**Background**

A contract welding company runs robot cells in its customers' plants and pays for every repair itself. It needs a floor-mounted, six-axis MIG welding robot arm that carries its own wire reel and feeder, for steel frames held in fixtures. It will take 300 a year.

**Goals**

- Reach 1,441 mm from the slewing axis to the wrist centre.
- Carry 6 kg at the tool face, with its centre of mass up to 100 mm ahead of the face and 50 mm off its axis.
- Return to a taught point within 0.1 mm.
- Turn at 140°/s or more on the three main axes and 250°/s on the wrist axes.
- Slew through at least 300° and turn the torch through at least 600°.
- Let the forearm enter a gap 220 mm wide, with no cable hanging beside it.
- Carry a 20 kg reel and a 15 kg feeder.
- Keep its position with the power off. After a motor change, a fitter must be able to restore the joint's zero on site.

**Constraints**

- Spatter and grinding dust; IP54.
- Welding current 350 A at 60 % duty.
- Existing cabinets: 220 V drives, 4,350 W in all, with leads ending in two size 16B plugs.
- Existing pedestals: four M16 threads on a 316 mm square, and two 10 mm dowels 304 mm apart, 22 mm behind its centre.
- Catalogue torches: 45 mm spigot, six M4 screws on a 72 mm circle, and a 24 mm cable whose plug is 28 mm across.
- Reels to ISO 544: 300 mm across, 100 to 103 mm wide, bore 50.5 to 53 mm.
- The site hoist lifts 250 kg, which must include feeder and full reel.
- Works cost at most €12,000, with feeder and torch.

The designer's answer:

**What each joint must hold**

1. **Link lengths.** The shoulder axis (J2) lies 170 mm ahead of the slewing axis (J1) and 450 mm up. The lower arm is 591 mm long. The forearm's axis runs 200 mm above the elbow (J3), and the wrist centre is 650 mm along it. Stretched out, that gives 170 + 591 + √(650² + 200²) = 1,441 mm. A lower arm of 590 mm would fall 1 mm short.

2. **Loads.** The tool face is 110 mm from the wrist centre, so the payload's lever is √(210² + 50²) = 216 mm: 6 × 9.81 × 0.216 = 12.7 N m at J5, and the same at J4 with the wrist bent square. J6 sees 6 × 9.81 × 0.05 = 2.9 N m. With the links' own weight I estimate 500 N m at J2 and 160 N m at J3, still to be tested.

3. **Drives.** Six stock servos with brakes use the cabinet's 4,350 W: 1,500 + 1,500 + 750 + 400 + 2 × 100.

| Joint | Continuous torque | Reducer rating | Need |
|---|---|---|---|
| J1 | 5 × 97.6 × 0.85 = 415 N m | 490 N m | acceleration only |
| J2 | 7.2 × 121 × 0.85 = 740 N m | 784 N m | 500 N m |
| J3 | 2.4 × 105 × 0.85 = 214 N m | 245 N m | 160 N m |
| J4 | (1.27 × 2 × 0.97 − 1.4) × 50 × 0.85 = 45 N m | 137 N m | 12.7 N m and the wrist's weight |
| J5 | 0.32 × 100 × 0.7 = 22 N m | 26 N m | 12.7 N m and the wrist's weight |
| J6 | 0.32 × 74.4 × 0.85 × 0.7 = 14 N m | 15 N m | 2.9 N m |

J2 needs no balancer.

**A torch cable with nothing to snag**

4. **The cable goes through the arm.** A loop beside the forearm would catch in the fixture. The cable therefore passes through J4, between the cheeks of a forked forearm, and through J6. The clear bores are 41 mm and 38 mm, so the 28 mm plug can be drawn through. Four 5 mm motor leads share the J4 bore: 28 + 2 × 5 = 38 mm. That bore, not torque, sets J4's size 40 strain-wave unit, and its 1.4 N m drag is the price.

5. **The wrist motors sit at the forearm's root.** A 40 mm motor beside the 104 mm wrist would make it 144 mm wide next to the seam. End to end across the forearm, two motors with shafts need 2 × (90 + 25) = 230 mm, more than the gap. I lay them side by side, facing opposite ways, with a belt drive under each cover. The forearm is then 188 mm wide. J6 continues through mitres and spur gears to a large-bore reducer. A rotary union in the bought torch mount takes the torch's turn.

**Slewing without winding up the leads**

6. **J1 is hollow.** Its motor stands beside the axis and drives a centre gear 3:1, which leaves a 45 mm tube for eight leads. They lie in one slack turn in the base, between two grommets. At least 1.0 m is free, so 170° of slew twists them 170° a metre against a rating of 180. An outside loop would lie in spatter and feet.

7. **Leads above J1.** Two conduits climb the lower arm's outer side to the elbow. The wrist harness plugs in behind the elbow, so it can be changed alone. The 50 mm² welding lead carries 350 × √0.6 = 271 A effective, or 5.4 A/mm².

**Where the heavy things ride**

8. **The J3 motor stays on the elbow.** Moving its 3.1 kg to the turret with a parallel link would save J2 only 3.1 × 9.81 × 0.59 = 18 N m, and add bearings to maintain.

9. **The reel stands on the turret.** On the elbow, 20 kg would add 20 × 9.81 × 0.59 = 116 N m to J2. The cost is backward travel: J2 could reach 60° instead of 90°, and the controller ends its range at 50° because of the feeder. The feeder rides behind the elbow, in line with J4, on an 8 mm laminate plate because it is live.

**Links that 300 a year can pay for**

10. **Sand castings.** Milled from solid, the lower arm starts as a 773 × 214 × 87 mm billet of 39 kg, most of it chips. Die-casting tools for links this long are hard to repay at 300 a year and €12,000 a robot. Base and turret are ductile iron, since no joint lifts them. Lower arm, elbow and forearm are A356-T6, because J2 does. The lower arm is a hollow box about 100 × 58 mm with 7 mm walls; even the full 500 N m bends it at only about 10 MPa, and the drive's 1,960 N m peak at about 39, against a yield of about 165.

11. **One-sided joints.** J2 and J3 use cycloidal reducers whose own bearings carry the next link. A fork would need a second bearing and a second bore in line.

12. **Screws in aluminium.** J4's M6 screws pull about 16 kN each. Under bare heads that is 16,000 / 44 = 360 MPa, too much for the casting. Washers 17 mm across bring it to 83 MPa.

13. **Shared parts.** J5 and J6 use the same motor and motor plate, and one 18-tooth pulley serves five places.

**Repairs on site**

14. Each joint has a 6 mm slot in both of its links. One gauge key through both sets the zero. Two battery cells, not drawn, keep the encoders counting, and one can be changed while the other holds.

**Making**

- Sand-cast and milled: base, turret, lower arm, elbow, forearm, forearm covers. They need draft, cored rooms and 3 mm of stock on machined faces.
- Milled: wrist and J6 housings, bulkhead, rear cover, battery box, J1 stop, cable bar and cap, feeder insulator.
- Turned: guide and drive tubes, shafts, pulleys, the reel's spindle, hub and cap, flange, bushes. Gears are also hobbed and hardened.
- Laser-cut, and bent where needed: caps, plates, hood, brackets, spool post, tray.
- Bought: servos, reducers, bearings, belts, seals, connectors, feeder, torch.

**Assembly**

1. Join the J1 reducer to the turret, lower both on to the base, and screw up from below.
2. Fit the connector panel with its cable grip, lay the lead loop, and close it with the tray.
3. Fit the J1 motor, then the J2 reducer and motor, and hang the lower arm.
4. Build the elbow with J3 and screw it to the arm.
5. Fit the forearm with the J4 unit, then the bulkhead with its bearing and motor, the belt and the rear cover.
6. Put the wrist into the fork; fit J5, the J6 gears, the reducer and the flange.
7. Fit the forearm motors and belts, then the covers.
8. Add torch, feeder and reel stand; grease, run in and set the zeros.

**Check against the brief**

- Reach: met, 1,441 mm.
- Payload: J4 to J6 have the torque to hold it. J5, the tightest, keeps 22 − 12.7 = 9.3 N m for the wrist's weight, and even a 6 kg wrist with all its weight at the tool face would take only 6.5; J2 and J3 have margin on estimated loads. Moving it at full speed is to be tested.
- Repeatability: to be tested.
- Speed: met by ratio, with 160°/s on the slowest main axis against 140, and 294°/s on the slowest wrist axis against 250. J2's motor then turns at 3,227 rpm against 2,000 rated, and those of J4 to J6 at 4,900 to 5,300 against 3,000, so their heating is to be tested.
- Travel: met, 340° of slew against 300° and 720° at the torch against 600°.
- Gap: met, 188 mm in 220. The cable's bow stands nearly 30 mm above the fork with J5 bent 58° down, and changes as J5 moves.
- Reel and feeder: 20 kg at rest stresses the reel's post by only about 6 MPa. The feeder bracket is estimated at 135 MPa in a swing and under 320 MPa in an emergency stop. In S355 that would leave only 355 / 320 = 1.1 against yielding, with 15 kg that could fall on someone, so the bracket is made of S500MC: 500 / 320 = 1.6. That is against yielding only; the bracket's fatigue must be worked out before release. Post and bracket are to be tested in motion.
- Position kept, zeros restored on site: provided for; to be tested.
- IP54 and welding duty: to be tested.
- Pedestal, torch and reel interfaces: met. The base has 18 mm holes for M16 screws on a 316 mm square and 10 mm pin holes 304 mm apart, 22 mm behind centre. The torch seat has a 45 mm recess and six M4 on 72 mm. The reel's hub is 50 mm across, and its cap closes on 100 to 103 mm.
- Cabinet: the power and the 16B size fit. The sockets have 40 and 72 pins; the buyer must still say whether the existing plugs match them, pin for pin.
- Mass: met on estimates, about 201 kg as drawn and 216 kg of the hoist's 250 with a 20 kg reel and a 15 kg feeder, with M10 threads for three lifting eyes.
- Cost: not costed, so €12,000 isn't shown; every part must be priced before patterns are ordered. Castings, stock drives and shared parts serve it.

One weak spot I can't accept: only J1 has a hard stop, and the controller must keep the feeder off the turret. A control fault or a released brake could send the arm past its range and crush someone, so J2 and J3 must get buffered hard stops too, J2's rear one at 50°: farther back, the feeder can strike the turret within J3's own range. This need is missed. Still to be worked out are the energy that each buffer must take at full speed, the force that the castings then bear, places for the stops clear of the conduits, and how far short of 50° the controller must then end J2's range, so that the buffer can give before the feeder strikes. The model below doesn't have these stops yet, and that holds up its release.

Weak spots still open:

- The torch cable's bend radius falls to an estimated 74 mm in J5's last 20°; seams should stay short of them. If the cable's maker asks for a larger radius, J5's range must be cut.
- Reducer outlines are those of their class, and must be confirmed with the suppliers before patterns are cut.

design.py (build123d, millimetres) builds the pieces and their assembly, and ends with product, the parts list, where each made piece names the folder of its shop programs. Its other words: bodies: what moves as one, the first standing still; joins: how the copies of a body hold; joints: a tree, each at 0 in the pose drawn; couples: gears, screws, belts and cables; cables: drawn only; order: each copy with the way it comes from, and how far; show: about six seconds of the product at work; stands: false if it is held, hung or bolted down; mounted: what a wall, door or bench holds; carries: the load of its use; yearly: how many are made in a year; spec: the ratings, loads, sizes and flows of such a product; drives: what moves each axis; tools: tool points with their payload. Part 1 of 5:

FILE: design.py
"""Six-axis hollow-wrist MIG welding robot: reach 1441 mm, payload 6 kg.

Each link has its own frame, with X forward, Y to the robot's left and Z up.
A casting is its skin less its cored rooms; a table of cuts then machines it.
"""

import math
from bisect import bisect
from collections import namedtuple
from functools import cache
from itertools import accumulate

from build123d import *


# ---------------------------------------------------------------- axes

SHOULDER_X, SHOULDER_Z = 170, 450  # J2 from the foot of J1
ARM_LENGTH = 591  # J2 to J3
ELBOW_RISE = 200  # J3 to the J4 axis
FOREARM_LENGTH = 650  # J3 to the wrist centre, along J4
FLANGE_X = 110  # wrist centre to the tool face
POSE = {"J1": 80, "J2": -22, "J3": -3.5, "J4": 0, "J5": 58, "J6": 0}
# The controller's ranges. J2 ends at -50: farther back, the feeder could strike the turret within J3's own range.
# The controller also keeps the arm off its own turret: J3 folds less far as J2 leans forward
TRAVEL = {"J1": (-170, 170), "J2": (-50, 155), "J3": (-120, 80), "J4": (-170, 170), "J5": (-105, 130), "J6": (-360, 360)}

ANCHOR = 26  # the floor bolts reach this far into what the robot stands on
BASE = Pos(0, 0, ANCHOR) * Rot(0, 0, 180)
TURRET = BASE * Rot(0, 0, POSE["J1"])
ARM = TURRET * Pos(SHOULDER_X, 0, SHOULDER_Z) * Rot(0, POSE["J2"], 0)
ELBOW = ARM * Pos(0, 0, ARM_LENGTH) * Rot(0, POSE["J3"], 0)
FOREARM = ELBOW * Pos(0, 0, ELBOW_RISE) * Rot(POSE["J4"], 0, 0)
WRIST = FOREARM * Pos(FOREARM_LENGTH, 0, 0) * Rot(0, POSE["J5"], 0)
TOOL = WRIST * Rot(POSE["J6"], 0, 0)

# ---------------------------------------------------------------- standards

PITCH = {3: 0.5, 4: 0.7, 5: 0.8, 6: 1, 8: 1.25, 10: 1.5, 12: 1.75, 16: 2, 25: 1.5, 36: 4}
TAP_DRILL = {3: 2.5, 4: 3.3, 5: 4.2, 6: 5, 8: 6.8, 10: 8.5, 12: 10.2, 25: 23.5, 36: 32}
CLEARANCE = {3: 3.4, 4: 4.5, 5: 5.5, 6: 6.6, 8: 9, 10: 11, 16: 18}
HEAD = {3: 5.5, 4: 7, 5: 8.5, 6: 10, 8: 13, 10: 16, 16: 24}  # ISO 4762
COUNTERBORE = {3: 6.5, 4: 8, 5: 10, 6: 11, 8: 15, 10: 18}
HEX_KEY = {3: 2.5, 4: 3, 5: 4, 6: 5, 8: 6, 10: 8, 16: 14}
WASHER = {5: (5.3, 10, 1), 6: (6.4, 12, 1.6), 8: (8.4, 16, 1.6), 10: (10.5, 20, 2)}  # ISO 7089
SEALING_WASHER = {5: (5.2, 9, 1), 6: (6.2, 10, 1), 8: (8.2, 14, 1)}  # DIN 7603
HEAVY_WASHER = (6.4, 17, 3)  # DIN 7349, M6
KEY = {8: (3, 1.4), 14: (5, 2.3), 19: (6, 2.8), 22: (8, 3.3), 55: (3, 1.4)}  # DIN 6885 keys by shaft: width, depth in the hub
KEY_GAP, PULLEY_KEY = 0.3, (0.5, 10.5)  # room over a key; the ends of a pulley's key
BEARINGS = {"688": (8, 16, 5), "608": (8, 22, 7), "6810": (50, 65, 7), "6811": (55, 72, 9)}
LEAD_IN = 0.5
EDGE_BREAK = 0.3  # on milled edges that a hand meets; not drawn
DIAMOND_LAND, DIAMOND_WAIST = 0.2, 0.7  # of a diamond pin's diameter: the width of its two lands, and of its head between them
DIAMOND_PRESS, DIAMOND_PLAY = 0.03, 0.01  # its shank is ground over size, its head under
FIT, LARGE_FIT = 0.04, 0.12  # comes off a spigot's diameter
PRESS = 0.02  # comes off the seat of a bearing's outer ring; the 8 mm shafts are k5, drawn at their nominal size
FLOAT = 0.5  # between a shoulder and the bearing that must not locate its shaft
SLIP = 0.02  # play of a bearing ring that is slid home with retaining compound, so that no press force goes through the balls
STOCK = 3  # on machined faces of castings
BELT_PITCH, BELT_WIDTH, BELT_BACK = 5, 9, 1.6  # HTD 5M
GROOVE_D, GROOVE_DEPTH = 3.1, 2.1

# ---------------------------------------------------------------- tools of the drawing board

WAYS = {"+X": ((1, 0, 0), (0, 1, 0)), "-X": ((-1, 0, 0), (0, 1, 0)), "+Y": ((0, 1, 0), (1, 0, 0)), "-Y": ((0, -1, 0), (1, 0, 0)), "+Z": ((0, 0, 1), (1, 0, 0)), "-Z": ((0, 0, -1), (1, 0, 0))}


def at(x, y, z, way="+Z", spin=0):
    """A place whose own Z points that way."""
    return Plane((x, y, z), x_dir=WAYS[way][1], z_dir=WAYS[way][0]).location * Rot(0, 0, spin)


def on(axis, level, u, v, sign="+"):
    """A place on a level across an axis; u and v are the other two coordinates."""
    return at(*{"X": (level, u, v), "Y": (u, level, v), "Z": (u, v, level)}[axis], sign + axis)


def polar(r, angle, u=0, v=0):
    return u + r * math.cos(math.radians(angle)), v + r * math.sin(math.radians(angle))


def spaced(count, first=0):
    return [first + 360 * k / count for k in range(count)]


def circle_of(place, pcd, angles):
    return [place * Pos(*polar(pcd / 2, a)) for a in angles]


def corners(u0, u1, v0, v1, r):
    """The four corner circles of a rounded rectangle."""
    return [(u1 - r, v0 + r, r), (u1 - r, v1 - r, r), (u0 + r, v1 - r, r), (u0 + r, v0 + r, r)]


def band(circles, grow=0):
    """The outline of a band laid anticlockwise round circles (u, v, r); a negative r is a hollow curve."""
    rounds = [(Vector(u, v), r + grow) for u, v, r in circles]
    if len(rounds) == 1:
        return Wire.make_circle(rounds[0][1], Plane(rounds[0][0]))
    runs = []
    for (a, ra), (b, rb) in zip(rounds, rounds[1:] + rounds[:1]):
        turn = math.atan2((b - a).Y, (b - a).X) - math.acos((ra - rb) / (b - a).length)
        out = Vector(math.cos(turn), math.sin(turn))
        runs.append((a + out * ra, b + out * rb))
    return Wire([edge for (p, q), (s, _) in zip(runs, runs[1:] + runs[:1]) for edge in (Edge.make_line(p, q), Edge.make_tangent_arc(q, (q - p).normalized(), s))])


def level(axis, height):
    return {"X": Plane.YZ.offset(height), "Y": Plane.XZ.offset(-height), "Z": Plane.XY.offset(height)}[axis]


def outline(axis, height, circles, grow=0):
    return level(axis, height) * Face(band(circles, grow))


def prism(axis, circles, start, end, grow=0):
    return Solid.extrude(outline(axis, start, circles, grow), Vector(WAYS["+" + axis][0]) * (end - start))


def drafted(axis, circles, start, end, angle=1.2):
    """A boss that narrows from start to end."""
    way = Vector(WAYS["+" + axis][0]) * (end - start)
    face = outline(axis, start, circles)
    return Solid.extrude_taper(face if face.normal_at().dot(way) > 0 else -face, way, angle)


def tiers(axis, circles, *steps):
    """Sections for a loft: one outline at each (height, grow)."""
    return [outline(axis, height, circles, grow) for height, grow in steps]


def chamfered(profile):
    """A half section (r, z) with its outer corners broken; a third number sets that corner's chamfer."""
    points = [Vector(p[0], p[1]) for p in profile]
    sense = sum(a.cross(b).Z for a, b in zip(points, points[1:] + points[:1]))
    out = []
    for k, p in enumerate(points):
        back, ahead = points[k - 1] - p, points[(k + 1) % len(points)] - p
        size = profile[k][2] if len(profile[k]) > 2 else min(LEAD_IN, 0.3 * back.length, 0.3 * ahead.length)
        square = abs(back.normalized().dot(ahead.normalized())) < 0.1
        if size >= 0.2 and square and p.X > 0 and ahead.cross(back).Z * sense > 0:
            out += [p + back.normalized() * size, p + ahead.normalized() * size]
        else:
            out.append(p)
    return [(round(p.X, 4), round(p.Y, 4)) for p in out]


def half_section(profile, place=Location(), sharp=False):
    """The sketch that is revolved about the place's Z."""
    points = [p[:2] for p in profile] if sharp else chamfered(profile)
    return place * Face(Wire.make_polygon([(r, 0, z) for r, z in points]))


def round_body(profile, place=Location()):
    return place * Solid.revolve(half_section(profile, sharp=True), 360, Axis.Z)


def tube(inner, outer, start, end):
    return [(inner / 2, start), (outer / 2, start), (outer / 2, end), (inner / 2, end)]


# A cut starts at each of its places and goes down their Z. Kinds: drill, ream, tap, tap through, seat (a bored fit), spot (a round pocket), pocket, face.
Cut = namedtuple("Cut", "kind places size depth")


def pocket(axis, circles, top, floor, kind="pocket"):
    """A milled pocket or face, from the level top to the level floor."""
    sign = "+" if top > floor else "-"
    place = on(axis, top, 0, 0, sign)
    flat = [((place.inverse() * on(axis, top, u, v)).position, r) for u, v, r in circles]
    flat = [(round(p.X, 4), round(p.Y, 4), r) for p, r in flat]
    return Cut(kind, [place], flat if (sign == "+") != (axis == "Y") else flat[::-1], abs(top - floor))


def face(axis, circles, top, floor):
    return pocket(axis, circles, top, floor, "face")


def seen_from(frame, cut):
    """The same cut in the coordinates of a piece that stands at frame."""
    return cut._replace(places=[frame.inverse() * p for p in cut.places])


def cutter(cut):
    r, deep = (0 if isinstance(cut.size, list) else cut.size / 2), -cut.depth
    if cut.kind in ("pocket", "face"):
        return prism("Z", cut.size, 0, deep)
    if cut.kind == "tap":  # the tap drill goes three pitches further
        core, end = TAP_DRILL[cut.size] / 2, deep - 3 * PITCH[cut.size]
        return round_body([(0, 0), (r, 0), (r, deep), (core, deep), (core, end), (0, end)])
    if cut.kind == "seat":
        return round_body([(0, 0), (r + LEAD_IN, 0), (r, -LEAD_IN), (r, deep), (0, deep)])
    return round_body([(0, 0), (r, 0), (r, deep), (0, deep)])


def machine(cuts):
    """Takes the cuts out of the part that is being built."""
    for cut in cuts:
        shape = cutter(cut)
        add([place * shape for place in cut.places], mode=Mode.SUBTRACT)


class Bolts:
    """A set of socket screws. Each place lies on the joint face, with Z toward the head; grip is what the head, or its washer, clamps."""

    def __init__(self, places, m, length, grip, washer=(0, 0, 0)):
        self.places, self.m, self.length, self.grip, self.washer = places, m, length, grip, washer
        self.seats = [p * Pos(0, 0, grip) for p in places]
        self.heads = [p * Pos(0, 0, washer[2]) for p in self.seats]

    def tapped(self, through=0):
        return Cut("tap through", self.places, self.m, through) if through else Cut("tap", self.places, self.m, math.ceil(self.length - self.grip - self.washer[2]) + math.ceil(1.5 * PITCH[self.m]))

    def clear(self):
        return Cut("drill", self.seats, CLEARANCE[self.m], self.grip)

    def sunk(self, depth):
        return Cut("spot", [p * Pos(0, 0, depth) for p in self.heads], COUNTERBORE[self.m], depth)


class Dowels:
    """ISO 2338 pins that clock a joint. Each place lies on the joint face; half of the pin is pressed into the piece under it."""

    def __init__(self, places, d):
        self.places, self.d, self.length = places, d, {3: 8, 4: 8, 6: 16, 8: 20}[d]

    def seat(self):
        return Cut("ream", self.places, self.d, self.length / 2)

    def mate(self):
        return Cut("ream", [p * Rot(180, 0, 0) for p in self.places], self.d + FIT, self.length / 2 + 1)


class DiamondPin(Dowels):
    """The pin beside a close spigot. Its head bears along the bolt circle only, so that their distance may stray by 0.12 either way."""

    def __init__(self, spigot, pcd, angle, d):
        super().__init__([spigot * Rot(0, 0, angle) * Pos(pcd / 2, 0)], d)


def plugs(places, m, length=10):
    """Grease plugs: short socket screws on copper washers."""
    return Bolts(places, m, length, 0, SEALING_WASHER[m])


def spot_faces(places, d, depth):
    return Cut("spot", [p * Pos(0, 0, depth) for p in places], d, depth)


ZERO_SLOT = 6


def zero_slot(axis, centre, angle, start, top, floor):
    """A radial slot beside a joint. At the joint's zero one gauge key drops into the slots of both links, and the encoder is set."""
    return pocket(axis, [(*polar(start + ZERO_SLOT / 2 + run, angle, *centre), ZERO_SLOT / 2) for run in (0, 8)], top, floor)


ZERO_PLATE = (20, 9, 1.5)


def zero_plate_bolt(place):
    """The screw of a small bright plate whose notch, toward the place's Y, shows a joint's zero to the eye."""
    return Bolts([place], 3, 6, ZERO_PLATE[2])


def belt_length(a, b, teeth_a, teeth_b):
    span, step = math.dist(a, b), (teeth_a - teeth_b) * BELT_PITCH / math.pi
    return 5 * round((2 * span + (teeth_a + teeth_b) * BELT_PITCH / 2 + step**2 / (4 * span)) / 5)


def pulley_r(teeth):
    return teeth * BELT_PITCH / (2 * math.pi) - 0.57


Gear = namedtuple("Gear", "module teeth shift")
BACKLASH = 0.06


def tip_r(gear):
    return gear.module * (gear.teeth / 2 + 1 + gear.shift)


def centres(a, b):
    return a.module * (a.teeth + b.teeth) / 2


def flank(gear, backlash=BACKLASH):
    """(radius, half the tooth's angle) from root to tip of a 20 degree involute."""
    m, z, x = gear
    alpha, involute = math.radians(20), lambda a: math.tan(a) - a
    base, root = m * z / 2 * math.cos(alpha), m * (z / 2 - 1.25 + x)
    half = (math.pi / 2 + 2 * x * math.tan(alpha) - backlash / m) / z + involute(alpha)
    radii = [root + (tip_r(gear) - root) * k / 4 for k in range(5)]
    return [(r, math.degrees(half - involute(math.acos(min(base / r, 1))))) for r in radii]


def gear_outline(gear, height=0):
    edges, side = [], flank(gear)
    for a, b in zip(spaced(gear.teeth), spaced(gear.teeth, 360 / gear.teeth)):
        up, down = [polar(r, a - t) for r, t in side], [polar(r, a + t) for r, t in side[::-1]]
        edges += [Edge.make_spline(up), Edge.make_three_point_arc(up[-1], polar(side[-1][0], a), down[0]), Edge.make_spline(down), Edge.make_line(down[-1], polar(side[0][0], b - side[0][1]))]
    return Pos(0, 0, height) * Face(Wire(edges))


def tooth_gaps(gear, height):
    return Pos(0, 0, height) * Face(Wire.make_circle(tip_r(gear) + 1), [gear_outline(gear).outer_wire()])


def slice_at(x, y0, y1, z0, z1, n, mid):
    """One section of a sculpted body: n is 2 for an ellipse and 6 for nearly square; both halves lean in from mid, for draft."""
    y, half, edges = (y0 + y1) / 2, (y1 - y0) / 2, []
    for high, power in zip((z1 - mid, z0 - mid), n):
        lean = min(0.04 * abs(high), 0.6 * half)
        turns = [k * math.pi / 400 for k in range(401)]
        rise = [abs(math.sin(t)) ** (2 / power) if 0 < k < 400 else 0 for k, t in enumerate(turns)]
        fine = [Vector(x, y + (half - lean * r) * math.copysign(abs(math.cos(t)) ** (2 / power), math.cos(t)), mid + high * r) for t, r in zip(turns, rise)]
        run = [0, *accumulate((b - a).length for a, b in zip(fine, fine[1:]))]
        spots = [(bisect(run, s := run[-1] * k / 16) - 1, s) for k in range(1, 16)]
        points = [fine[0], *(fine[i] + (fine[i + 1] - fine[i]) * ((s - run[i]) / (run[i + 1] - run[i])) for i, s in spots), fine[-1]]
        ways = [Vector(0, -lean, way * high).normalized() * (run[-1] / 16) for way in (1, -1)]
        edges.append(Edge.make_spline(points, ways, parameters=list(range(17)), scale=False))
    return Face(Wire(edges))


def eased(rows, count):
    """Rows at even steps of their first number, on curves that pass through the given ones and never overshoot."""
    rates = [[(v - u) / (b[0] - a[0]) for u, v in zip(a, b)] for a, b in zip(rows, rows[1:])]
    slopes = [rates[0], *([2 * p * q / (p + q) if p * q > 0 else 0 for p, q in zip(a, b)] for a, b in zip(rates, rates[1:])), rates[-1]]
    out = []
    for i in range(count):
        s = rows[0][0] + (rows[-1][0] - rows[0][0]) * i / (count - 1)
        k = min(bisect([r[0] for r in rows], s), len(rows) - 1) - 1
        h = rows[k + 1][0] - rows[k][0]
        t = (s - rows[k][0]) / h
        out.append([(1 + 2 * t) * (1 - t) ** 2 * a + t * (1 - t) ** 2 * h * p + t * t * (3 - 2 * t) * b + t * t * (t - 1) * h * q for a, b, p, q in zip(rows[k], rows[k + 1], slopes[k], slopes[k + 1])])
    return out


def sculpted(rows, n, mid, wall=0, count=16):
    """Sections along Z through rows (z, x0, x1, y0, y1); with wall, those of the room inside."""
    upright = Plane((0, 0, 0), x_dir=(0, 0, 1), z_dir=(0, 1, 0))
    return [upright * slice_at(z, x0 + wall, x1 - wall, y0 + wall, y1 - wall, n, mid) for z, x0, x1, y0, y1 in eased(rows, count)]


# Bent sheet: the corners of its middle line in the XY of a place, thickness, inner radius, and its ends along that place's Z
Fold = namedtuple("Fold", "place path t r start end")


def folded(fold):
    """The section of a sheet that is bent through right angles."""
    points, sides = [Vector(*p) for p in fold.path], []
    ways = [(b - a).normalized() for a, b in zip(points, points[1:])]
    back = [0, *[fold.r + fold.t / 2] * (len(points) - 2), 0]
    for side in (fold.t / 2, -fold.t / 2):
        legs = [(a + w * back[k] + Vector(-w.Y, w.X) * side, b - w * back[k + 1] + Vector(-w.Y, w.X) * side) for k, (a, b, w) in enumerate(zip(points, points[1:], ways))]
        sides.append((legs, [Edge.make_line(*leg) for leg in legs] + [Edge.make_tangent_arc(a[1], w, b[0]) for a, b, w in zip(legs, legs[1:], ways)]))
    (left, edges), (right, more) = sides
    ends = [Edge.make_line(left[0][0], right[0][0]), Edge.make_line(left[-1][1], right[-1][1])]
    return fold.place * Pos(0, 0, fold.start) * Face(Wire.combine(edges + more + ends)[0])


def block(x0, x1, y0, y1, z0, z1):
    return Solid.make_box(x1 - x0, y1 - y0, z1 - z0, Plane((x0, y0, z0)))


def slot(u, v, angle, length, width):
    return [(*polar(k * length / 2, angle, u, v), width / 2) for k in (-1, 1)]


# ---------------------------------------------------------------- bought drives

Servo = namedtuple("Servo", "frame spigot spigot_h pcd screw shaft shaft_l square barrel length cap")
J1_SERVO = Servo(110, 95, 3.5, 130, 8, 19, 35, 105, 148, 182, 80)
J2_SERVO = Servo(130, 110, 5, 145, 8, 22, 35, 66, 142, 182, 84)
J3_SERVO = Servo(80, 70, 3, 90, 5, 19, 35, 112, 114, 146, 66)
J4_SERVO = Servo(60, 50, 3, 70, 5, 14, 30, 102, 104, 128, 54)  # with a tapped flange and sockets on its tail
WRIST_SERVO = Servo(40, 30, 2.5, 46, 4, 8, 25, 70, 72, 90, 34)  # with a tapped flange and sockets on its tail
SERVO_FLANGE, SHAFT_COLLAR = 12, 6
TAIL_SOCKET = (8, 10)  # from the axis, and height with its plug
MOTOR_PLUG = (12, 14)  # keyed plugs of J3 to J6: 18.4 across corners, so that they pass every port on their way

# Two-stage cycloidal reducers; z = 0 is the face of the case's flange that is screwed down, and the output lies toward +z
Cycloid = namedtuple("Cycloid", "outer flange spigot spigot_l body output face pilot pins pinion planet planets")
J2_CYCLOID = Cycloid(222, 18, 186, 25, 186, 160, 30, 60, 40, Gear(1, 18, 0), Gear(1, 54, 0), 3)
J3_CYCLOID = Cycloid(145, 16, 120, 25, 120, 104, 26, 40, 40, Gear(0.8, 20, 0), Gear(0.8, 52, 0), 2)
PLANET_Z = (-23, -14)
J1_OUTER, J1_BODY, J1_HUB, J1_PILOT, J1_SLEEVE, J1_RATIO = 222, 182, 160, 100, (54, 78), 32.54
J1_PCD, J2_PCD, J3_PCD, J4_PCD, J5_PCD, J6_PCD = (134, 204), (130, 204), (80, 133), (106, 158), (22, 71), (61, 86)  # inner and outer bolt circles
WAVE_RATIO, J6_RATIO = 50, 30

# ---------------------------------------------------------------- base

BASE_TOP, DRUM_R, BASE_WALL = 158, 149, 10
DECK = (100, 120)
FOOT_XY, FOOT_R, FOOT_H = 158, 30, 32
REAR_X, BOX_HALF, SHEET = -280, 100, 4
PANEL = corners(-95, 95, 7, 153, 6)
SOCKETS = [(-2, 80), (-58, 80)]  # size 16B heavy-duty connectors, upright
SOCKET_HOLES, SOCKET_WINDOW = (32, 103), (36, 86)
WELD_SOCKET, GAS_UNION, EARTH_STUD = (48, 88), (68, 38), (40, 32)
GAS_THREAD, GAS_LENGTH = 14, 22  # M14 x 1 of the bulkhead union
BATTERY_BOX, BATTERY_TOP = corners(-283, -203, -80, 80, 8), 198
BATTERY_ROOM = corners(-279, -207, -69, 69, 8)
BOARD_X, BOARD_SIZE, BOARD_HOLES, BOARD_Z = -243, (64, 120), (50, 106), 166
# The J1 stop is a post whose foot is let into the base, with a buffer on each side
STOP_X, STOP_POST, STOP_FOOT, BUFFER = (-202, -182), (20, 28), (64, 14), (15, 8)  # width and height; diameter and height
STOP_OUTLINE, STOP_FLOOR = corners(*STOP_X, -STOP_FOOT[0] / 2, STOP_FOOT[0] / 2, 6), BASE_TOP - STOP_FOOT[1]
# What passes J1: diameter, and radius and angle in the two grommets
Lead = namedtuple("Lead", "d r angle")
J1_LEADS = {
    "power harness": Lead(15, 13, 62), "signal harness": Lead(15, 13, -62), "J1 power": Lead(8, 0, 0), "J2 power": Lead(8, 16, 122),
    "J1 encoder": Lead(6, 17, -13), "J2 encoder": Lead(6, 17, 13), "welding": Lead(14, 13, 180), "gas": Lead(8, 16, -122),
}
# The cable bar and its cap squeeze the lower grommet by 1.4 mm on to the leads. They stand on the connector plate, and come out of the window with it
STANDOFF, STANDOFF_YZ, J1_GROMMET_L = (10, 100), (30, 46), 16  # across flats and length
CABLE_BAR_X = (REAR_X + STANDOFF[1], REAR_X + STANDOFF[1] + J1_GROMMET_L)
CABLE_BAR_Z, CABLE_CAP_H, CABLE_BAR_HALF, CABLE_SEAT = (36, 70), 28, 40, 44
CABLE_GRIP = at(CABLE_BAR_X[1], 0, CABLE_BAR_Z[1], "+X", 200)
# From there the leads lie in one slack turn on a tray, and rise through a bell mouth into the guide tube. The middle of the bundle: radius, angle, height
J1_LOOP = [(115, 192, 71), (114, 235, 68), (112, 280, 61), (112, 325, 53), (112, 10, 45), (112, 55, 37), (112, 100, 31), (126, 148, 29), (138, 184, 29), (120, 209, 29), (75, 234, 31), (23, 254, 55)]
TRAY_R, TRAY_Z, TRAY_EAR_R, TRAY_EARS = 138, 7, 152, spaced(4, 45)
MOUTH_Z, MOUTH_THROAT, MOUTH_R = (94, 108), 43, 12
J1_DRAIN_Y, J1_DRAIN_Z = (-148, -72), 108  # a passage in the deck, from outside to the port under the reducer

FLOOR_BOLTS = Bolts([at(i * FOOT_XY, j * FOOT_XY, 0) for i in (1, -1) for j in (1, -1)], 16, FOOT_H - 3 + ANCHOR, FOOT_H - 3)
PANEL_BOLTS = Bolts([at(REAR_X, y, z, "-X") for y in (-89, 89) for z in (14, 80, 146)], 5, 12, SHEET)
SOCKET_BOLTS = Bolts([at(REAR_X - SHEET, y + i * SOCKET_HOLES[0] / 2, z + j * SOCKET_HOLES[1] / 2, "-X") for y, z in SOCKETS for i in (1, -1) for j in (1, -1)], 4, 8, 4)
WELD_SOCKET_BOLTS = Bolts([at(REAR_X - SHEET, WELD_SOCKET[0], WELD_SOCKET[1] + z, "-X") for z in (-25, 25)], 4, 8, 4)
EARTH_BOLT, EARTH_INSIDE = Bolts([at(REAR_X - SHEET, *EARTH_STUD, "-X")], 6, 16, 1.6), at(REAR_X, *EARTH_STUD, "+X")
BATTERY_BOLTS = Bolts([at(x, y, BASE_TOP) for x in (-258, -228) for y in (-74.5, 74.5)], 4, 50, BATTERY_TOP + 2 - BASE_TOP)
BOARD_POSTS = [at(BOARD_X + i * BOARD_HOLES[0] / 2, j * BOARD_HOLES[1] / 2, BASE_TOP) for i in (1, -1) for j in (1, -1)]
BOARD_BOLTS = Bolts(BOARD_POSTS, 3, 16, BOARD_Z + 1.6 - BASE_TOP)
STOP_BOLTS = Bolts([at(sum(STOP_X) / 2, y, STOP_FLOOR) for y in (-21, 21)], 8, 22, STOP_FOOT[1] - 6)
BLANKING_BOLT = Bolts([at(-193, 89, BASE_TOP)], 8, 12, 0, WASHER[8])
STANDOFFS = [at(REAR_X, side * STANDOFF_YZ[0], STANDOFF_YZ[1], "+X") for side in (1, -1)]
CABLE_BAR_BOLTS = Bolts([p * Pos(0, 0, STANDOFF[1]) for p in STANDOFFS], 6, 20, J1_GROMMET_L - 6)
CABLE_CAP_BOLTS = Bolts([at(sum(CABLE_BAR_X) / 2, p.position.Y, CABLE_BAR_Z[1]) for p in STANDOFFS], 5, 40, CABLE_CAP_H)
TRAY_BOLTS = Bolts(circle_of(at(0, 0, TRAY_Z, "-Z"), 2 * TRAY_EAR_R, TRAY_EARS), 4, 10, 2)
J1_DRAIN, J1_DRAIN_PORT = plugs([at(0, J1_DRAIN_Y[0], J1_DRAIN_Z, "-Y")], 8), at(0, J1_DRAIN_Y[1], DECK[1])
J1_HUB_DOWEL = DiamondPin(at(0, 0, DECK[1]), J1_PCD[0], 18, 8)
DATUM_X, DATUM_Y = -22, 152
J1_HUB_BOLTS = Bolts(circle_of(at(0, 0, DECK[1], "-Z"), J1_PCD[0], spaced(10)), 10, 35, DECK[1] - DECK[0])

J1_ZERO = 205  # where the zero slots of base and turret lie
BATTERY_LEAD = Cut("drill", [at(BOARD_X, 0, BASE_TOP)], 16, 12)
BASE_CUTS = [
    face("Z", corners(-290, 200, -200, 200, 40), -STOCK - 1, 0),
    face("Z", [(0, 0, 80)], DECK[0] - STOCK - 1, DECK[0]),
    J1_HUB_BOLTS.clear(),
    face("Z", [(0, 0, 185), (-275, 95, 40), (-275, -95, 40)], BASE_TOP + STOCK + 1, BASE_TOP),
    face("Z", [(0, 0, 88)], DECK[1] + STOCK + 1, DECK[1]),
    Cut("seat", [at(0, 0, DECK[1])], J1_PILOT, DECK[1] - MOUTH_Z[1]),
    Cut("spot", [p * Pos(0, 0, 14) for p in FLOOR_BOLTS.heads], 32, 14),
    FLOOR_BOLTS.clear(),
    BATTERY_BOLTS.tapped(12),
    BOARD_BOLTS.tapped(),
    pocket("Z", [(u, v, r + 0.05) for u, v, r in STOP_OUTLINE], BASE_TOP, STOP_FLOOR),
    STOP_BOLTS.tapped(16),
    BLANKING_BOLT.tapped(12),
    J1_HUB_DOWEL.seat(),
    Cut("spot", [J1_DRAIN_PORT], 10, DECK[1] - J1_DRAIN_Z + 4),
    zero_slot("Z", (0, 0), J1_ZERO, 174, BASE_TOP, BASE_TOP - 4),
    BATTERY_LEAD,
    face("X", corners(-130, 130, -30, 190, 30), REAR_X - STOCK - 3, REAR_X),
]
FLOOR_PINS = Cut("ream", [at(DATUM_X, side * DATUM_Y, 0, "-Z") for side in (1, -1)], 10, 15)  # 10 H7, for the pedestal's two dowels
TRAY_SEATS = [*(pocket("Z", slot(*polar(TRAY_EAR_R - 9, a), a, 18, 22), 0, TRAY_Z) for a in TRAY_EARS), TRAY_BOLTS.tapped()]
DRAIN_FACE = face("Y", corners(-32, 32, J1_DRAIN_Z - 9, BASE_TOP + 5, 2), J1_DRAIN_Y[0] - 5, J1_DRAIN_Y[0])
BASE_SIDE_HOLES = [
    PANEL_BOLTS.tapped(),
    Cut("drill", J1_DRAIN.places, TAP_DRILL[8], J1_DRAIN_Y[1] - J1_DRAIN_Y[0]),
    J1_DRAIN.tapped(),
    Cut("tap", [at(DATUM_X, DATUM_Y + 12.4, 30, "+Y"), at(DATUM_X, -DATUM_Y - 12.4, 30, "-Y")], 6, 10),
]

# ---------------------------------------------------------------- turret, J1 and J2

SKIRT_R, SKIRT_Z, J1_SEAT_Z, DOME_Z = 180, 162, 180, 250
J1_CASE_TOP, GEAR_ROOM_R, GEAR_ROOM_TOP, J1_GEAR_Z = 192, 106, 236, 206
CENTRE_GEAR, J1_PINION = Gear(2, 66, 0), Gear(2, 22, 0)
J1_MOTOR_X = -centres(CENTRE_GEAR, J1_PINION)
J1_TUBE, J1_TUBE_TOP = (45, 52), 259
RING_R, RING_Y, J2_MOTOR_Y, ARM_Y = 112, -32, 50, -62
POST_X, POST_Y, POST_T, POST_FOOT_T = (-122, -60), 148, 4, 8
POST_HOLES_X = [sum(POST_X) / 2 + x for x in (-11, 11)]
HOOD_X, HOOD_HALF, HOOD_TOP, HOOD_T, HOOD_R, HOOD_FOOT = (-149, -36), 58, 440, 1.5, 12, 28

J1_MOTOR = at(J1_MOTOR_X, 0, DOME_Z, "-Z", 180)
J2_MOTOR = at(SHOULDER_X, J2_MOTOR_Y, SHOULDER_Z, "-Y", 90)
J2_UNIT = at(SHOULDER_X, RING_Y, SHOULDER_Z, "-Y")
FLIP = Rot(180, 0, 0)
J1_CASE_BOLTS = Bolts(circle_of(at(0, 0, J1_SEAT_Z, "-Z"), J1_PCD[1], spaced(8, 22.5)), 10, 40, 22)
J1_GEAR_BOLTS = Bolts(circle_of(at(0, 0, J1_GEAR_Z), 66, spaced(6)), 5, 20, 12)
J1_MOTOR_BOLTS = Bolts(circle_of(J1_MOTOR * FLIP, J1_SERVO.pcd, spaced(4, 45)), 8, 22, SERVO_FLANGE)
J2_MOTOR_BOLTS = Bolts(circle_of(J2_MOTOR * FLIP, J2_SERVO.pcd, spaced(4, 45)), 8, 25, SERVO_FLANGE)
J2_CASE_BOLTS = Bolts(circle_of(J2_UNIT, J2_PCD[1], spaced(16, 11.25)), 8, 35, J2_CYCLOID.flange)
HOOD_BOLTS = Bolts([at(x, j * (HOOD_HALF + 22), DOME_Z) for x in (-84, -52) for j in (1, -1)], 4, 8, HOOD_T)
POST_BOLTS = Bolts([at(x, POST_Y, 238, "+Y") for x in POST_HOLES_X], 8, 20, POST_T, WASHER[8])
POST_FOOT_BOLTS = Bolts([at(x, POST_Y - 29, DOME_Z) for x in POST_HOLES_X], 8, 20, POST_FOOT_T)
# An outrigger carries the turret's conduit clamp outside the plane that the lower arm sweeps
OUTRIGGER, OUTRIGGER_Y = [(138, 254, 10), (138, 296, 10), (118, 296, 10), (108, 230, 10)], -180
TURRET_CLAMP = at(128, OUTRIGGER_Y, 276, "-Y", 90)
CLAMP_PITCH, CLAMP_H, CLAMP_TIERS = 36, 54, (15, 39)  # power and signals have a conduit each
CONDUIT_D, CONDUIT_BORE = 21.2, 16.5  # NW 17
TURRET_CLAMP_BOLTS = Bolts([TURRET_CLAMP * Pos(x, 0) for x in (-CLAMP_PITCH / 2, CLAMP_PITCH / 2)], 5, 60, CLAMP_H - 4)
J1_PLUGS = plugs([at(-5, y, DOME_Z) for y in (-56, 56)], 8)  # fill and vent; the drain is in the base
J2_PLUGS = plugs(circle_of(at(SHOULDER_X, 5, SHOULDER_Z, "+Y"), 166, (-90, 180)), 8)
J1_CASE_DOWEL, J2_CASE_DOWEL = DiamondPin(at(0, 0, J1_SEAT_Z, "-Z"), J1_PCD[1], 90, 8), DiamondPin(J2_UNIT, J2_PCD[1], 0, 8)
EYE_Y = HOOD_HALF + 28  # the 45 mm ring of an eye bolt turns clear of hood, motor and post
LIFTING_EYES = [at(SHOULDER_X, 35, SHOULDER_Z + 68), *(at(-136, side * EYE_Y, DOME_Z) for side in (1, -1))]  # for three DIN 580 M10 eye bolts, round the folded robot's centre of mass
EYE_DRAINS = Cut("drill", LIFTING_EYES[1:], CLEARANCE[6], 66)
J2_ZERO_BOLT = zero_plate_bolt(at(SHOULDER_X + 16, RING_Y + 6, SHOULDER_Z + RING_R + 5, spin=180))


def input_bores(motor, servo, wall, seal):
    """The motor's spigot recess, the seat of the shaft seal and the passage for the input gear."""
    mouth = motor * FLIP
    return [Cut("seat", [mouth], servo.spigot, servo.spigot_h + 1), Cut("seat", [mouth * Pos(0, 0, -servo.spigot_h - 1)], seal, 11), Cut("spot", [mouth * Pos(0, 0, -servo.spigot_h - 12)], seal - 6, wall - servo.spigot_h - 12)]


J1_PORTS = J1_PLUGS.tapped(DOME_Z - GEAR_ROOM_TOP)
J1_PORT_FACES = spot_faces(J1_PLUGS.places, 16, 5)
SEALS = {"J2": (35, 50, 7), "J3": (30, 42, 7)}
TURRET_CUTS = [
    face("Z", [(0, 0, 212)], SKIRT_Z - 8, SKIRT_Z),
    face("Z", [(0, 0, 122)], SKIRT_Z, J1_SEAT_Z),
    Cut("seat", [at(0, 0, J1_SEAT_Z, "-Z")], J1_BODY, J1_CASE_TOP + 1 - J1_SEAT_Z),
    Cut("spot", [at(0, 0, GEAR_ROOM_TOP - 3, "-Z")], 64, 5),
    Cut("seat", [at(0, 0, GEAR_ROOM_TOP + 2, "-Z")], J1_TUBE[1], 20),
    J1_CASE_BOLTS.tapped(),
    J1_CASE_DOWEL.seat(),
    zero_slot("Z", (0, 0), J1_ZERO, 174, SKIRT_Z, SKIRT_Z + 6),
    face("Z", corners(-187, -28, -EYE_Y - 26, POST_Y + 12, 26), DOME_Z + 9, DOME_Z),
    Cut("seat", [J1_MOTOR * FLIP], J1_SERVO.spigot, J1_SERVO.spigot_h + 1),
    Cut("spot", [J1_MOTOR * FLIP * Pos(0, 0, -J1_SERVO.spigot_h - 1)], 54, DOME_Z - J1_CASE_TOP - J1_SERVO.spigot_h - 1),
    J1_MOTOR_BOLTS.tapped(),
    HOOD_BOLTS.tapped(),
    POST_FOOT_BOLTS.tapped(),
    J1_PORTS,
    J1_PORT_FACES,
    spot_faces(LIFTING_EYES[:1], 26, 4),
    Cut("tap", LIFTING_EYES, 10, 18),
    EYE_DRAINS,
    face("Z", corners(SHOULDER_X - 18, SHOULDER_X + 34, RING_Y - 8, 8, 5.5), SHOULDER_Z + RING_R + 8, J2_ZERO_BOLT.places[0].position.Z),
    J2_ZERO_BOLT.tapped(),
    face("Y", [(SHOULDER_X, SHOULDER_Z, RING_R + 6), (SHOULDER_X, SHOULDER_Z + 8, RING_R + 6)], ARM_Y, RING_Y),
    Cut("seat", [J2_UNIT], J2_CYCLOID.spigot, J2_CYCLOID.spigot_l + 2),
    J2_CASE_BOLTS.tapped(),
    J2_CASE_DOWEL.seat(),
    zero_slot("Y", (SHOULDER_X, SHOULDER_Z), 90, RING_R, RING_Y, RING_Y + 8),
    face("Y", corners(90, 158, 212, 314, 11), OUTRIGGER_Y - STOCK - 1, OUTRIGGER_Y),
    TURRET_CLAMP_BOLTS.tapped(),
    face("Y", corners(SHOULDER_X - 80, SHOULDER_X + 80, SHOULDER_Z - 80, SHOULDER_Z + 80, 26), J2_MOTOR_Y + STOCK + 1, J2_MOTOR_Y),
    *input_bores(J2_MOTOR, J2_SERVO, J2_MOTOR_Y - RING_Y - J2_CYCLOID.spigot_l - 2, SEALS["J2"][1]),
    J2_MOTOR_BOLTS.tapped(),
    spot_faces(J2_PLUGS.places, 16, 6),
    J2_PLUGS.tapped(12),
    face("Y", corners(POST_X[0] - 12, POST_X[1] + 12, 216, 268, 11), POST_Y + STOCK + 1, POST_Y),
    POST_BOLTS.tapped(),
]

# ---------------------------------------------------------------- lower arm

ARM_MID, ARM_WALL, ARM_FULL = -100, 7, (7, 5)
ARM_ROWS = [(10, -101, 101, -126, -70), (60, -88, 92, -134, -73), (130, -64, 72, -143, -79), (220, -52, 58, -147, -84), (330, -48, 52, -143, -85), (440, -54, 55, -132, -81), (530, -65, 64, -119, -72), (ARM_LENGTH - 5, -70, 68, -112, -68)]
HUB_FLOOR = ARM_Y - 18
# Hubs: z, radius, radius of the pocket, outer face
HUBS = {"Shoulder": (0, 107, 78, -134), "Elbow": (ARM_LENGTH, 75, 50, -118)}
CAP_T, CAP_LAP = 2, 13
ARM_PLATE, ARM_PLATE_Y, ARM_WINDOW = corners(-35, 41, 258, 402, 5), -84, corners(-19, 25, 278, 382, 14)
ARM_CLAMPS = [at(3, -149, 200, "-Y"), at(3, -139, 420, "-Y")]
ARM_PAD_X, ARM_PAD_Z = 74, 158
ARM_SCOOP, J3_ZERO = [(24, -28, 8), (26, 26, 6), (-16, 8, 8), (-12, -22, 8)], -22.5

J2_OUTPUT_BOLTS = Bolts(circle_of(at(0, ARM_Y, 0, "-Y"), J2_PCD[0], spaced(12, 15)), 10, 35, ARM_Y - HUB_FLOOR, WASHER[10])
J3_OUTPUT_BOLTS = Bolts(circle_of(at(0, ARM_Y, ARM_LENGTH, "-Y"), J3_PCD[0], spaced(8, 22.5)), 8, 30, ARM_Y - HUB_FLOOR, WASHER[8])
J2_OUTPUT_DOWEL, J3_OUTPUT_DOWEL = DiamondPin(at(0, ARM_Y, 0, "+Y"), J2_PCD[0], 0, 8), DiamondPin(at(0, ARM_Y, ARM_LENGTH, "+Y"), J3_PCD[0], 0, 6)
CAP_BOLTS = {name: Bolts(circle_of(at(0, y, z, "-Y"), 2 * r + CAP_LAP, spaced(4, 45)), 4, 10, CAP_T) for name, (z, _, r, y) in HUBS.items()}
ARM_PLATE_BOLTS = Bolts([at(x, ARM_PLATE_Y, z, "+Y") for x in (-27, 33) for z in (266, 394)], 4, 8, CAP_T)
ARM_CLAMP_BOLTS = Bolts([p * Pos(x, 0) for p in ARM_CLAMPS for x in (-CLAMP_PITCH / 2, CLAMP_PITCH / 2)], 5, 60, CLAMP_H - 4)

ARM_CUTS = [
    *(face("Y", [(0, z, r + 8)], ARM_Y + STOCK + 1, ARM_Y) for z, r, _, _ in HUBS.values()),
    Cut("seat", [at(0, ARM_Y, 0, "+Y")], J2_CYCLOID.pilot, ARM_Y - HUB_FLOOR),
    Cut("seat", [at(0, ARM_Y, ARM_LENGTH, "+Y")], J3_CYCLOID.pilot, ARM_Y - HUB_FLOOR),
    J2_OUTPUT_DOWEL.seat(),
    J3_OUTPUT_DOWEL.seat(),
    *(zero_slot("Y", (0, z), angle, r - 8, ARM_Y, ARM_Y - 6) for (z, r, _, _), angle in zip(HUBS.values(), (90, J3_ZERO))),
    face("Y", corners(-56, 62, 250, 410, 11), ARM_PLATE_Y + 6, ARM_PLATE_Y),
    ARM_PLATE_BOLTS.tapped(),
    *(face("Y", [(0, z, r + CAP_LAP + 3)], y - 12, y) for z, _, r, y in HUBS.values()),
    *(Cut("spot", [at(0, HUB_FLOOR - 5, z, "-Y")], 2 * r - 2, 5) for z, _, r, _ in HUBS.values()),
    J2_OUTPUT_BOLTS.clear(),
    J3_OUTPUT_BOLTS.clear(),
    *(bolts.tapped() for bolts in CAP_BOLTS.values()),
    *(face("Y", corners(-34, 40, p.position.Z - 22, p.position.Z + 22, 11), p.position.Y - 4, p.position.Y) for p in ARM_CLAMPS),
    ARM_CLAMP_BOLTS.tapped(),
    face("X", corners(-145, -75, ARM_PAD_Z - 34, ARM_PAD_Z + 34, 11), ARM_PAD_X + 5, ARM_PAD_X),
    Cut("tap", [at(ARM_PAD_X, -116, ARM_PAD_Z + z, "+X") for z in (-12, 12)], 5, 6),  # for the user's hose clip
]

# ---------------------------------------------------------------- elbow, J3 and J4

J3_RING_R, J3_RING_Y, J3_MOTOR_Y = 78, -36, 40
BARREL_R, BARREL_X, ELBOW_WALL = 75, (-45, 158), 8
J4_WALL_X, J4_OUTER, J4_BODY, J4_FLANGE_X, ROOT_X = (98, 112), 170, 132, 141, 160  # a hollow strain-wave unit of size 40
J4_SLEEVE, J4_SLEEVE_X, DRIVE_TUBE, J4_GUIDE, SHAFT_GUARD = (46, 72), 92, (48, 55), (41, 45), (76, 80)
J4_MOTOR_YZ, J4_TEETH = (-104, ELBOW_RISE - 30), (24, 48)
BULKHEAD_T, REAR_COVER_T = 12, 26
ELBOW_REAR = [(0, ELBOW_RISE, 79), (-140, ELBOW_RISE + 6, 16), (-140, ELBOW_RISE - 60, 16)]
BELT_ROOM = [(0, ELBOW_RISE, 46), (*J4_MOTOR_YZ, 37)]
BRACKET_Y, BRACKET_T, BRACKET_Z, BRACKET_LIP, SHELF_Z = 64, 5, 65, 30, 116
NECK_ROWS = [(-24, -62, 70, -33, 45), (20, -55, 84, -36, 48), (70, -30, 104, -48, 56), (120, -16, 124, -62, 62), (180, -10, 132, -64, 64)]
# The room in the neck narrows toward its floor, so that a wall stays behind the faced J3 ring and under the bracket's tapped holes
NECK_ROOM_ROWS = [(76, -14, 92, -23, 36), (118, -4, 92, -48, 42), (170, 0, 92, -48, 42)]

J3_MOTOR, J3_UNIT = at(0, J3_MOTOR_Y, 0, "-Y", 90), at(0, J3_RING_Y, 0, "-Y")
J4_MOTOR = at(BARREL_X[0], *J4_MOTOR_YZ, "-X")
BULKHEAD_X = BARREL_X[0] - BULKHEAD_T
J3_MOTOR_BOLTS = Bolts(circle_of(J3_MOTOR * FLIP, J3_SERVO.pcd, spaced(4, 45)), 5, 22, SERVO_FLANGE)
J3_CASE_BOLTS = Bolts(circle_of(J3_UNIT, J3_PCD[1], spaced(16, 11.25)), 6, 30, J3_CYCLOID.flange)
J4_CASE_BOLTS = Bolts(circle_of(at(J4_WALL_X[1], 0, ELBOW_RISE, "-X"), J4_PCD[0], spaced(8, 22.5)), 6, 30, J4_WALL_X[1] - J4_WALL_X[0], HEAVY_WASHER)
J4_CASE_SEATS = spot_faces(J4_CASE_BOLTS.seats, 18, 2 * STOCK)
J4_TUBE_BOLTS = Bolts(circle_of(at(J4_SLEEVE_X, 0, ELBOW_RISE, "-X"), 64, spaced(6)), 3, 12, 5)
J4_MOTOR_BOLTS = Bolts(circle_of(J4_MOTOR, J4_SERVO.pcd, spaced(4, 45)), 5, 16, 6)
REAR_HOLES = [*(polar(72.5, a, 0, ELBOW_RISE) for a in (-75, 0, 90)), (-144, ELBOW_RISE + 10), (-146, ELBOW_RISE - 65)]
BULKHEAD_BOLTS = Bolts([at(BARREL_X[0], y, z, "-X") for y, z in REAR_HOLES], 5, 16, 6)
REAR_COVER_BOLTS = Bolts([at(BULKHEAD_X, y, z, "-X") for y, z in (polar(62, 45, 0, ELBOW_RISE), polar(62, -45, 0, ELBOW_RISE), (-75, ELBOW_RISE + 34), (-52, ELBOW_RISE - 64))], 4, 30, REAR_COVER_T - 5)
# A hatch in the right side opens on the J4 motor's plugs, the earth lug and the ends of the conduits
HATCH, HATCH_Y, HATCH_WINDOW = corners(32, 114, 138, 202, 6), -151, corners(48, 102, 147, 196, 7)
HATCH_BOLTS = Bolts([at(x, HATCH_Y, z, "-Y") for x in (39, 108) for z in (152, 188)], 4, 10, CAP_T)
ELBOW_EARTH = Bolts([at(94, -95, 187, "-Y", 180)], 6, 12, 1.7)
J3_CASE_DOWEL, J4_CASE_DOWEL = DiamondPin(J3_UNIT, J3_PCD[1], 90, 6), DiamondPin(at(J4_WALL_X[1], 0, ELBOW_RISE, "+X"), J4_PCD[0], 0, 6)
BULKHEAD_DOWELS = Dowels([at(BARREL_X[0], y, z, "-X") for y, z in (polar(72.5, 20, 0, ELBOW_RISE), (-100, ELBOW_RISE + 25))], 6)
BRACKET_BOLTS = Bolts([at(x, BRACKET_Y, 90, "+Y") for x in (-4, 30)], 8, 20, BRACKET_T)
CONDUIT_PORTS, LEAD_PORT = [at(118, -124, 126, "-Z"), at(170, -140, 140, "-Z")], at(72, 54, 104, "+Y")  # signals, power: M25 x 1.5
# What leaves by the lead port: diameter, and x and z from its middle
PORT_LEADS = {name: (d, *polar(r, angle)) for name, d, r, angle in (("J3 power", 7, 8, -60), ("J3 encoder", 5, 8, 0), ("feeder", 7, 0, 0), ("J5 power", 5, 8, 60), ("J5 encoder", 5, 8, 120), ("J6 power", 5, 8, 180), ("J6 encoder", 5, 8, 240))}
J3_PLUG, J3_DRAIN = plugs([at(22, J3_MOTOR_Y, 49, "+Y")], 8), plugs([at(10, 4, -74, "-Z")], 8)
J4_STEP_X = J4_FLANGE_X - 8
BELT_WAY = math.degrees(math.atan2(J4_MOTOR_YZ[1] - ELBOW_RISE, J4_MOTOR_YZ[0]))

ELBOW_CUTS = [
    face("Y", [(0, 0, J3_RING_R + 4)], J3_RING_Y - 20, J3_RING_Y),
    Cut("seat", [J3_UNIT], J3_CYCLOID.spigot, J3_CYCLOID.spigot_l + 2),
    J3_CASE_BOLTS.tapped(),
    J3_CASE_DOWEL.seat(),
    zero_slot("Y", (0, 0), J3_ZERO, J3_RING_R - 5, J3_RING_Y, J3_RING_Y + 8),
    pocket("Y", [(u, v, r + 1) for u, v, r in HATCH], HATCH_Y - 3, HATCH_Y),
    pocket("Y", HATCH_WINDOW, HATCH_Y, HATCH_Y + 12),
    HATCH_BOLTS.tapped(10),
    spot_faces(ELBOW_EARTH.places, 14, 2),
    ELBOW_EARTH.tapped(),
    spot_faces(CONDUIT_PORTS, 36, 10),
    Cut("tap through", CONDUIT_PORTS, 25, 15),
    spot_faces(J3_DRAIN.places, 16, 5),
    J3_DRAIN.tapped(20),
    Cut("spot", [LEAD_PORT * Pos(0, 0, 12)], 32, 12),
    Cut("spot", [LEAD_PORT], 26, 19),
    pocket("Y", corners(-50, 50, -46, 62, 14), 70, J3_MOTOR_Y),
    *input_bores(J3_MOTOR, J3_SERVO, J3_MOTOR_Y - J3_RING_Y - J3_CYCLOID.spigot_l - 2, SEALS["J3"][1]),
    J3_MOTOR_BOLTS.tapped(),
    J3_PLUG.tapped(),
    Cut("drill", [p * Pos(0, 0, -12) for p in J3_PLUG.places], TAP_DRILL[8], 16),
    Cut("tap", [at(-34, BARREL_R + 4, ELBOW_RISE + z, "+Y") for z in (-20, -9)], 4, 7),  # for the user's hose clip
    face("Y", corners(-40, 54, 66, 122, 11), BRACKET_Y + STOCK + 1, BRACKET_Y),
    BRACKET_BOLTS.tapped(),
    face("X", [(0, ELBOW_RISE, 97)], BARREL_X[1] + 12, BARREL_X[1]),
    Cut("spot", [at(BARREL_X[1], 0, ELBOW_RISE, "+X")], J4_OUTER + 2, BARREL_X[1] - J4_STEP_X),
    Cut("spot", [at(J4_STEP_X, 0, ELBOW_RISE, "+X")], J4_BODY + 14, J4_STEP_X - J4_WALL_X[1] - 6),
    Cut("seat", [at(J4_WALL_X[1] + 6, 0, ELBOW_RISE, "+X")], J4_BODY, 6),
    Cut("seat", [at(J4_WALL_X[1], 0, ELBOW_RISE, "+X")], SHAFT_GUARD[1] + 0.3, J4_WALL_X[1] - J4_WALL_X[0] + STOCK + 1),
    J4_CASE_DOWEL.seat(),
    zero_slot("X", (0, ELBOW_RISE), -90, 88, BARREL_X[1], BARREL_X[1] - 8),
    pocket("X", [(4, -14, 6.5), (4, 20, 6.5)], 96, 66),  # slot in the front of the J3 ring
    face("X", [(u, v, r + 22) for u, v, r in ELBOW_REAR], BARREL_X[0] - 12, BARREL_X[0]),
    Cut("drill", [p * FLIP for p in J4_CASE_BOLTS.places], CLEARANCE[6], J4_CASE_BOLTS.grip + STOCK),
    BULKHEAD_BOLTS.tapped(),
    BULKHEAD_DOWELS.seat(),
]

# ---------------------------------------------------------------- forearm, J5 and the J6 belts

NOSE = (FOREARM_LENGTH, 0)
ROOT_R, CHEEK = 85, (55, 72)
COVER_LINE = [(*NOSE, 54), (335, 35, 62), (240, 56, 30), (238, -10, 28), (295, 0, 38), (465, -166, -160)]
BELLY_LINE = [(*NOSE, 58), (335, 35, 68), (212, 50, 34), (212, -36, 34), (290, -4, 58), (470, -172, -156)]
COVER_Y, COVER_WALL = 94, 4
BRIDGE_X, SLOT_X, MOTOR_FLOOR = 440, 350, (23, 30)
MOTOR_ROOM, BELT_RECESS = corners(232, 422, MOTOR_FLOOR[1], 82, 10), [(395, 46, 35), (335, 35, 50), (248, 56, 19), (246, 6, 20), (305, 8, 24), (348, 8, 21)]
J6_WALL_Y, J5_WALL_Y, PLATE_T = 52, -62, 3
J6_MOTOR_XZ, J5_MOTOR_XZ, IDLER_XZ = (274, 54), (345, 54), (394, 46)  # for belts of 330, 755 and 610
SMALL_TEETH, J5_TEETH = 18, 36
PULLEY_FLANGE, PULLEY_FACE, BELT_Y = 1.5, 11, (60, 73)
J5_OUTER, J5_BODY, J5_FLANGE_Y, J5_FACE_Y = 80, 62, (-68, -62), -40
MOTOR_PLATE = [(-32, 4, 9), (-17, -18, 7), (0, -31, 8), (17, -18, 7), (32, 4, 9), (16, 16, 5.5), (-16, 16, 5.5)]
PLATE_SLOTS = [(-32, 4), (32, 4), (0, -31)]

J6_MOTOR = at(J6_MOTOR_XZ[0], J6_WALL_Y, J6_MOTOR_XZ[1], "+Y", 180)
J5_MOTOR = at(J5_MOTOR_XZ[0], J5_WALL_Y, J5_MOTOR_XZ[1], "-Y")
IDLER = at(IDLER_XZ[0], J6_WALL_Y, IDLER_XZ[1], "+Y")
ROOT_BOLTS = Bolts(circle_of(at(ROOT_X, 0, 0, "-X"), J4_PCD[1], spaced(12, 15)), 6, 30, ROOT_X - J4_FLANGE_X)
WRIST_MOTOR_BOLTS = {name: Bolts(circle_of(place, WRIST_SERVO.pcd, spaced(2, 45)), 4, 10, PLATE_T) for name, place in (("J5", J5_MOTOR), ("J6", J6_MOTOR))}
PLATE_BOLTS = {name: Bolts([place * Pos(*p) for p in PLATE_SLOTS], 4, 10, PLATE_T) for name, place in (("J5", J5_MOTOR), ("J6", J6_MOTOR))}
IDLER_HOLES, TENSION = circle_of(Location(), 44, spaced(3, 30)), 3  # each belt is set by slots of this length
IDLER_BOLTS = Bolts([IDLER * p for p in IDLER_HOLES], 4, 10, PLATE_T)
J5_CASE_BOLTS = Bolts(circle_of(at(NOSE[0], J5_FLANGE_Y[1], 0, "-Y"), J5_PCD[1], spaced(8)), 4, 12, J5_FLANGE_Y[1] - J5_FLANGE_Y[0])
J4_OUTPUT_DOWEL, J5_CASE_DOWEL = DiamondPin(at(ROOT_X, 0, 0, "-X"), J4_PCD[1], 0, 6), Dowels(circle_of(at(NOSE[0], J5_FLANGE_Y[1], 0, "-Y"), J5_PCD[1], [22.5]), 4)
J4_ZERO_BOLT = zero_plate_bolt(at(ROOT_X + 13, 0, 2 - ROOT_R, "-Z", 90))
# Each wrist motor is plugged in through a window under the far cover. The leads of J6 come round under that cover; those of J5 come up through the floor of the motor room to angled plugs, and stay behind the wall that the J6 belts run on
PLUG_WINDOWS = {side: corners(x - 22, x + 19, z - 18, z + 18, 8) for side, (x, z) in ((1, J5_MOTOR_XZ), (-1, J6_MOTOR_XZ))}
WRIST_PORTS, WRIST_PORT_D, WRIST_LEADS = [at(J5_MOTOR_XZ[0] + 33, 24, MOTOR_FLOOR[0], "-Z", 90), at(J6_MOTOR_XZ[0], J5_WALL_Y, 0, "-Y")], 22, (-3.5, 3.5)
COVER_HOLES = [polar(46, -75, *NOSE), polar(46, 60, *NOSE), (520, 64.5), (410, 3), (280, -30), (290, 84.5), (218, 34)]
COVER_BOLTS = {side: Bolts([at(x, side * CHEEK[1], z, "+Y" if side > 0 else "-Y") for x, z in COVER_HOLES], 4, 16, 8) for side in (1, -1)}
# To be milled, the casting stands on its root flange and two feet, and is bolted down by four holes whose seats lie under the cheeks' faces. Afterwards the feet are milled off and the two holes in the fork plugged
FIXTURE_HOLES, FIXTURE_SEAT_Y = [(222, 58), (431, 67), (590, 38), (575, -20)], CHEEK[1] - 6
FIXTURE_FOOT_X, FIXTURE_FOOT_R = 540, 4
FIXTURE_FEET = {side: [(FIXTURE_FOOT_X, z) for z in heights] for side, heights in ((1, (51, -14)), (-1, (52, 4)))}
FIXTURE_SEATS = {side: [at(x, side * FIXTURE_SEAT_Y, z, way) for x, z in FIXTURE_HOLES] for side, way in ((1, "+Y"), (-1, "-Y"))}
FIXTURE_DRILLS, FIXTURE_PLUGS = Cut("drill", FIXTURE_SEATS[1], TAP_DRILL[8], 2 * FIXTURE_SEAT_Y), Cut("tap through", FIXTURE_SEATS[1][2:] + FIXTURE_SEATS[-1][2:], 8, FIXTURE_SEAT_Y - CHEEK[0])


def forearm_side_cuts(side, wall_y, motor, name):
    x, z = motor.position.X, motor.position.Z
    return [
        Cut("spot", [on("Y", side * 84, 191, z, "+" if side > 0 else "-") for z in (-8, 44)], 14, 20),  # reliefs at the root
        Cut("spot", [on("Y", side * 70, 191, -58, "+" if side > 0 else "-")], 14, 26),
        face("Y", [(u, v, r + 5) for u, v, r in COVER_LINE[:4]], side * ROOT_R, side * CHEEK[1]),
        pocket("Y", BELT_RECESS, side * CHEEK[1], wall_y),
        pocket("Y", corners(x - 25, x + 25, z - 21.5, z + 21.5, 6.5), wall_y, wall_y - side * 11),
        PLATE_BOLTS[name].tapped(),
        COVER_BOLTS[side].tapped(),
    ]


J5_SEAT = Cut("seat", [at(NOSE[0], J5_FLANGE_Y[1], 0, "-Y")], J5_BODY, 8)
FOREARM_CUTS = [
    *forearm_side_cuts(1, J6_WALL_Y, J6_MOTOR, "J6"),
    Cut("spot", [IDLER], 26, 11),
    IDLER_BOLTS.tapped(9),
    Cut("seat", [at(NOSE[0], CHEEK[1], 0, "+Y")], BEARINGS["6810"][1] + SLIP, 11),
    Cut("spot", [at(NOSE[0], CHEEK[1] - 11, 0, "+Y")], J5_BODY + 1, 7),  # the boring bar passes on to the reducer's seat
    *forearm_side_cuts(-1, J5_WALL_Y, J5_MOTOR, "J5"),
    Cut("spot", [at(NOSE[0], -CHEEK[1], 0, "-Y")], J5_OUTER + 1, CHEEK[1] + J5_FLANGE_Y[1]),
    J5_SEAT,
    J5_CASE_DOWEL.seat(),
    zero_slot("Y", NOSE, 0, 53, -CHEEK[1], -CHEEK[0]),
    Cut("drill", WRIST_PORTS[1:], WRIST_PORT_D, 20),
    J5_CASE_BOLTS.tapped(7),
    FIXTURE_DRILLS,
    FIXTURE_PLUGS,
    face("X", [(0, 0, 112)], ROOT_X - 12, ROOT_X),
    Cut("seat", [at(ROOT_X, 0, 0, "-X")], J4_BODY, 4),
    Cut("seat", [at(ROOT_X + 4, 0, 0, "-X")], J4_GUIDE[1], 16),
    Cut("spot", [at(ROOT_X + 20, 0, 0, "-X")], J4_GUIDE[0], 14),
    ROOT_BOLTS.tapped(),
    J4_OUTPUT_DOWEL.seat(),
    zero_slot("X", (0, 0), -90, ROOT_R - 4, ROOT_X, ROOT_X + 8),
    pocket("X", corners(-25, 25, -ROOT_R - 14, J4_ZERO_BOLT.places[0].position.Z, 6), ROOT_X, ROOT_X + 20),  # flat for the zero plate
]
FOREARM_SIDE_HOLES = [Cut("drill", WRIST_PORTS[:1], WRIST_PORT_D, MOTOR_FLOOR[1] - MOTOR_FLOOR[0] + 1), J4_ZERO_BOLT.tapped()]

# ---------------------------------------------------------------- wrist and J6

WRIST_HALF, EAR_R, EAR_GAP, HEAD_X = 52, 38, (-30, 23), (40, 74)
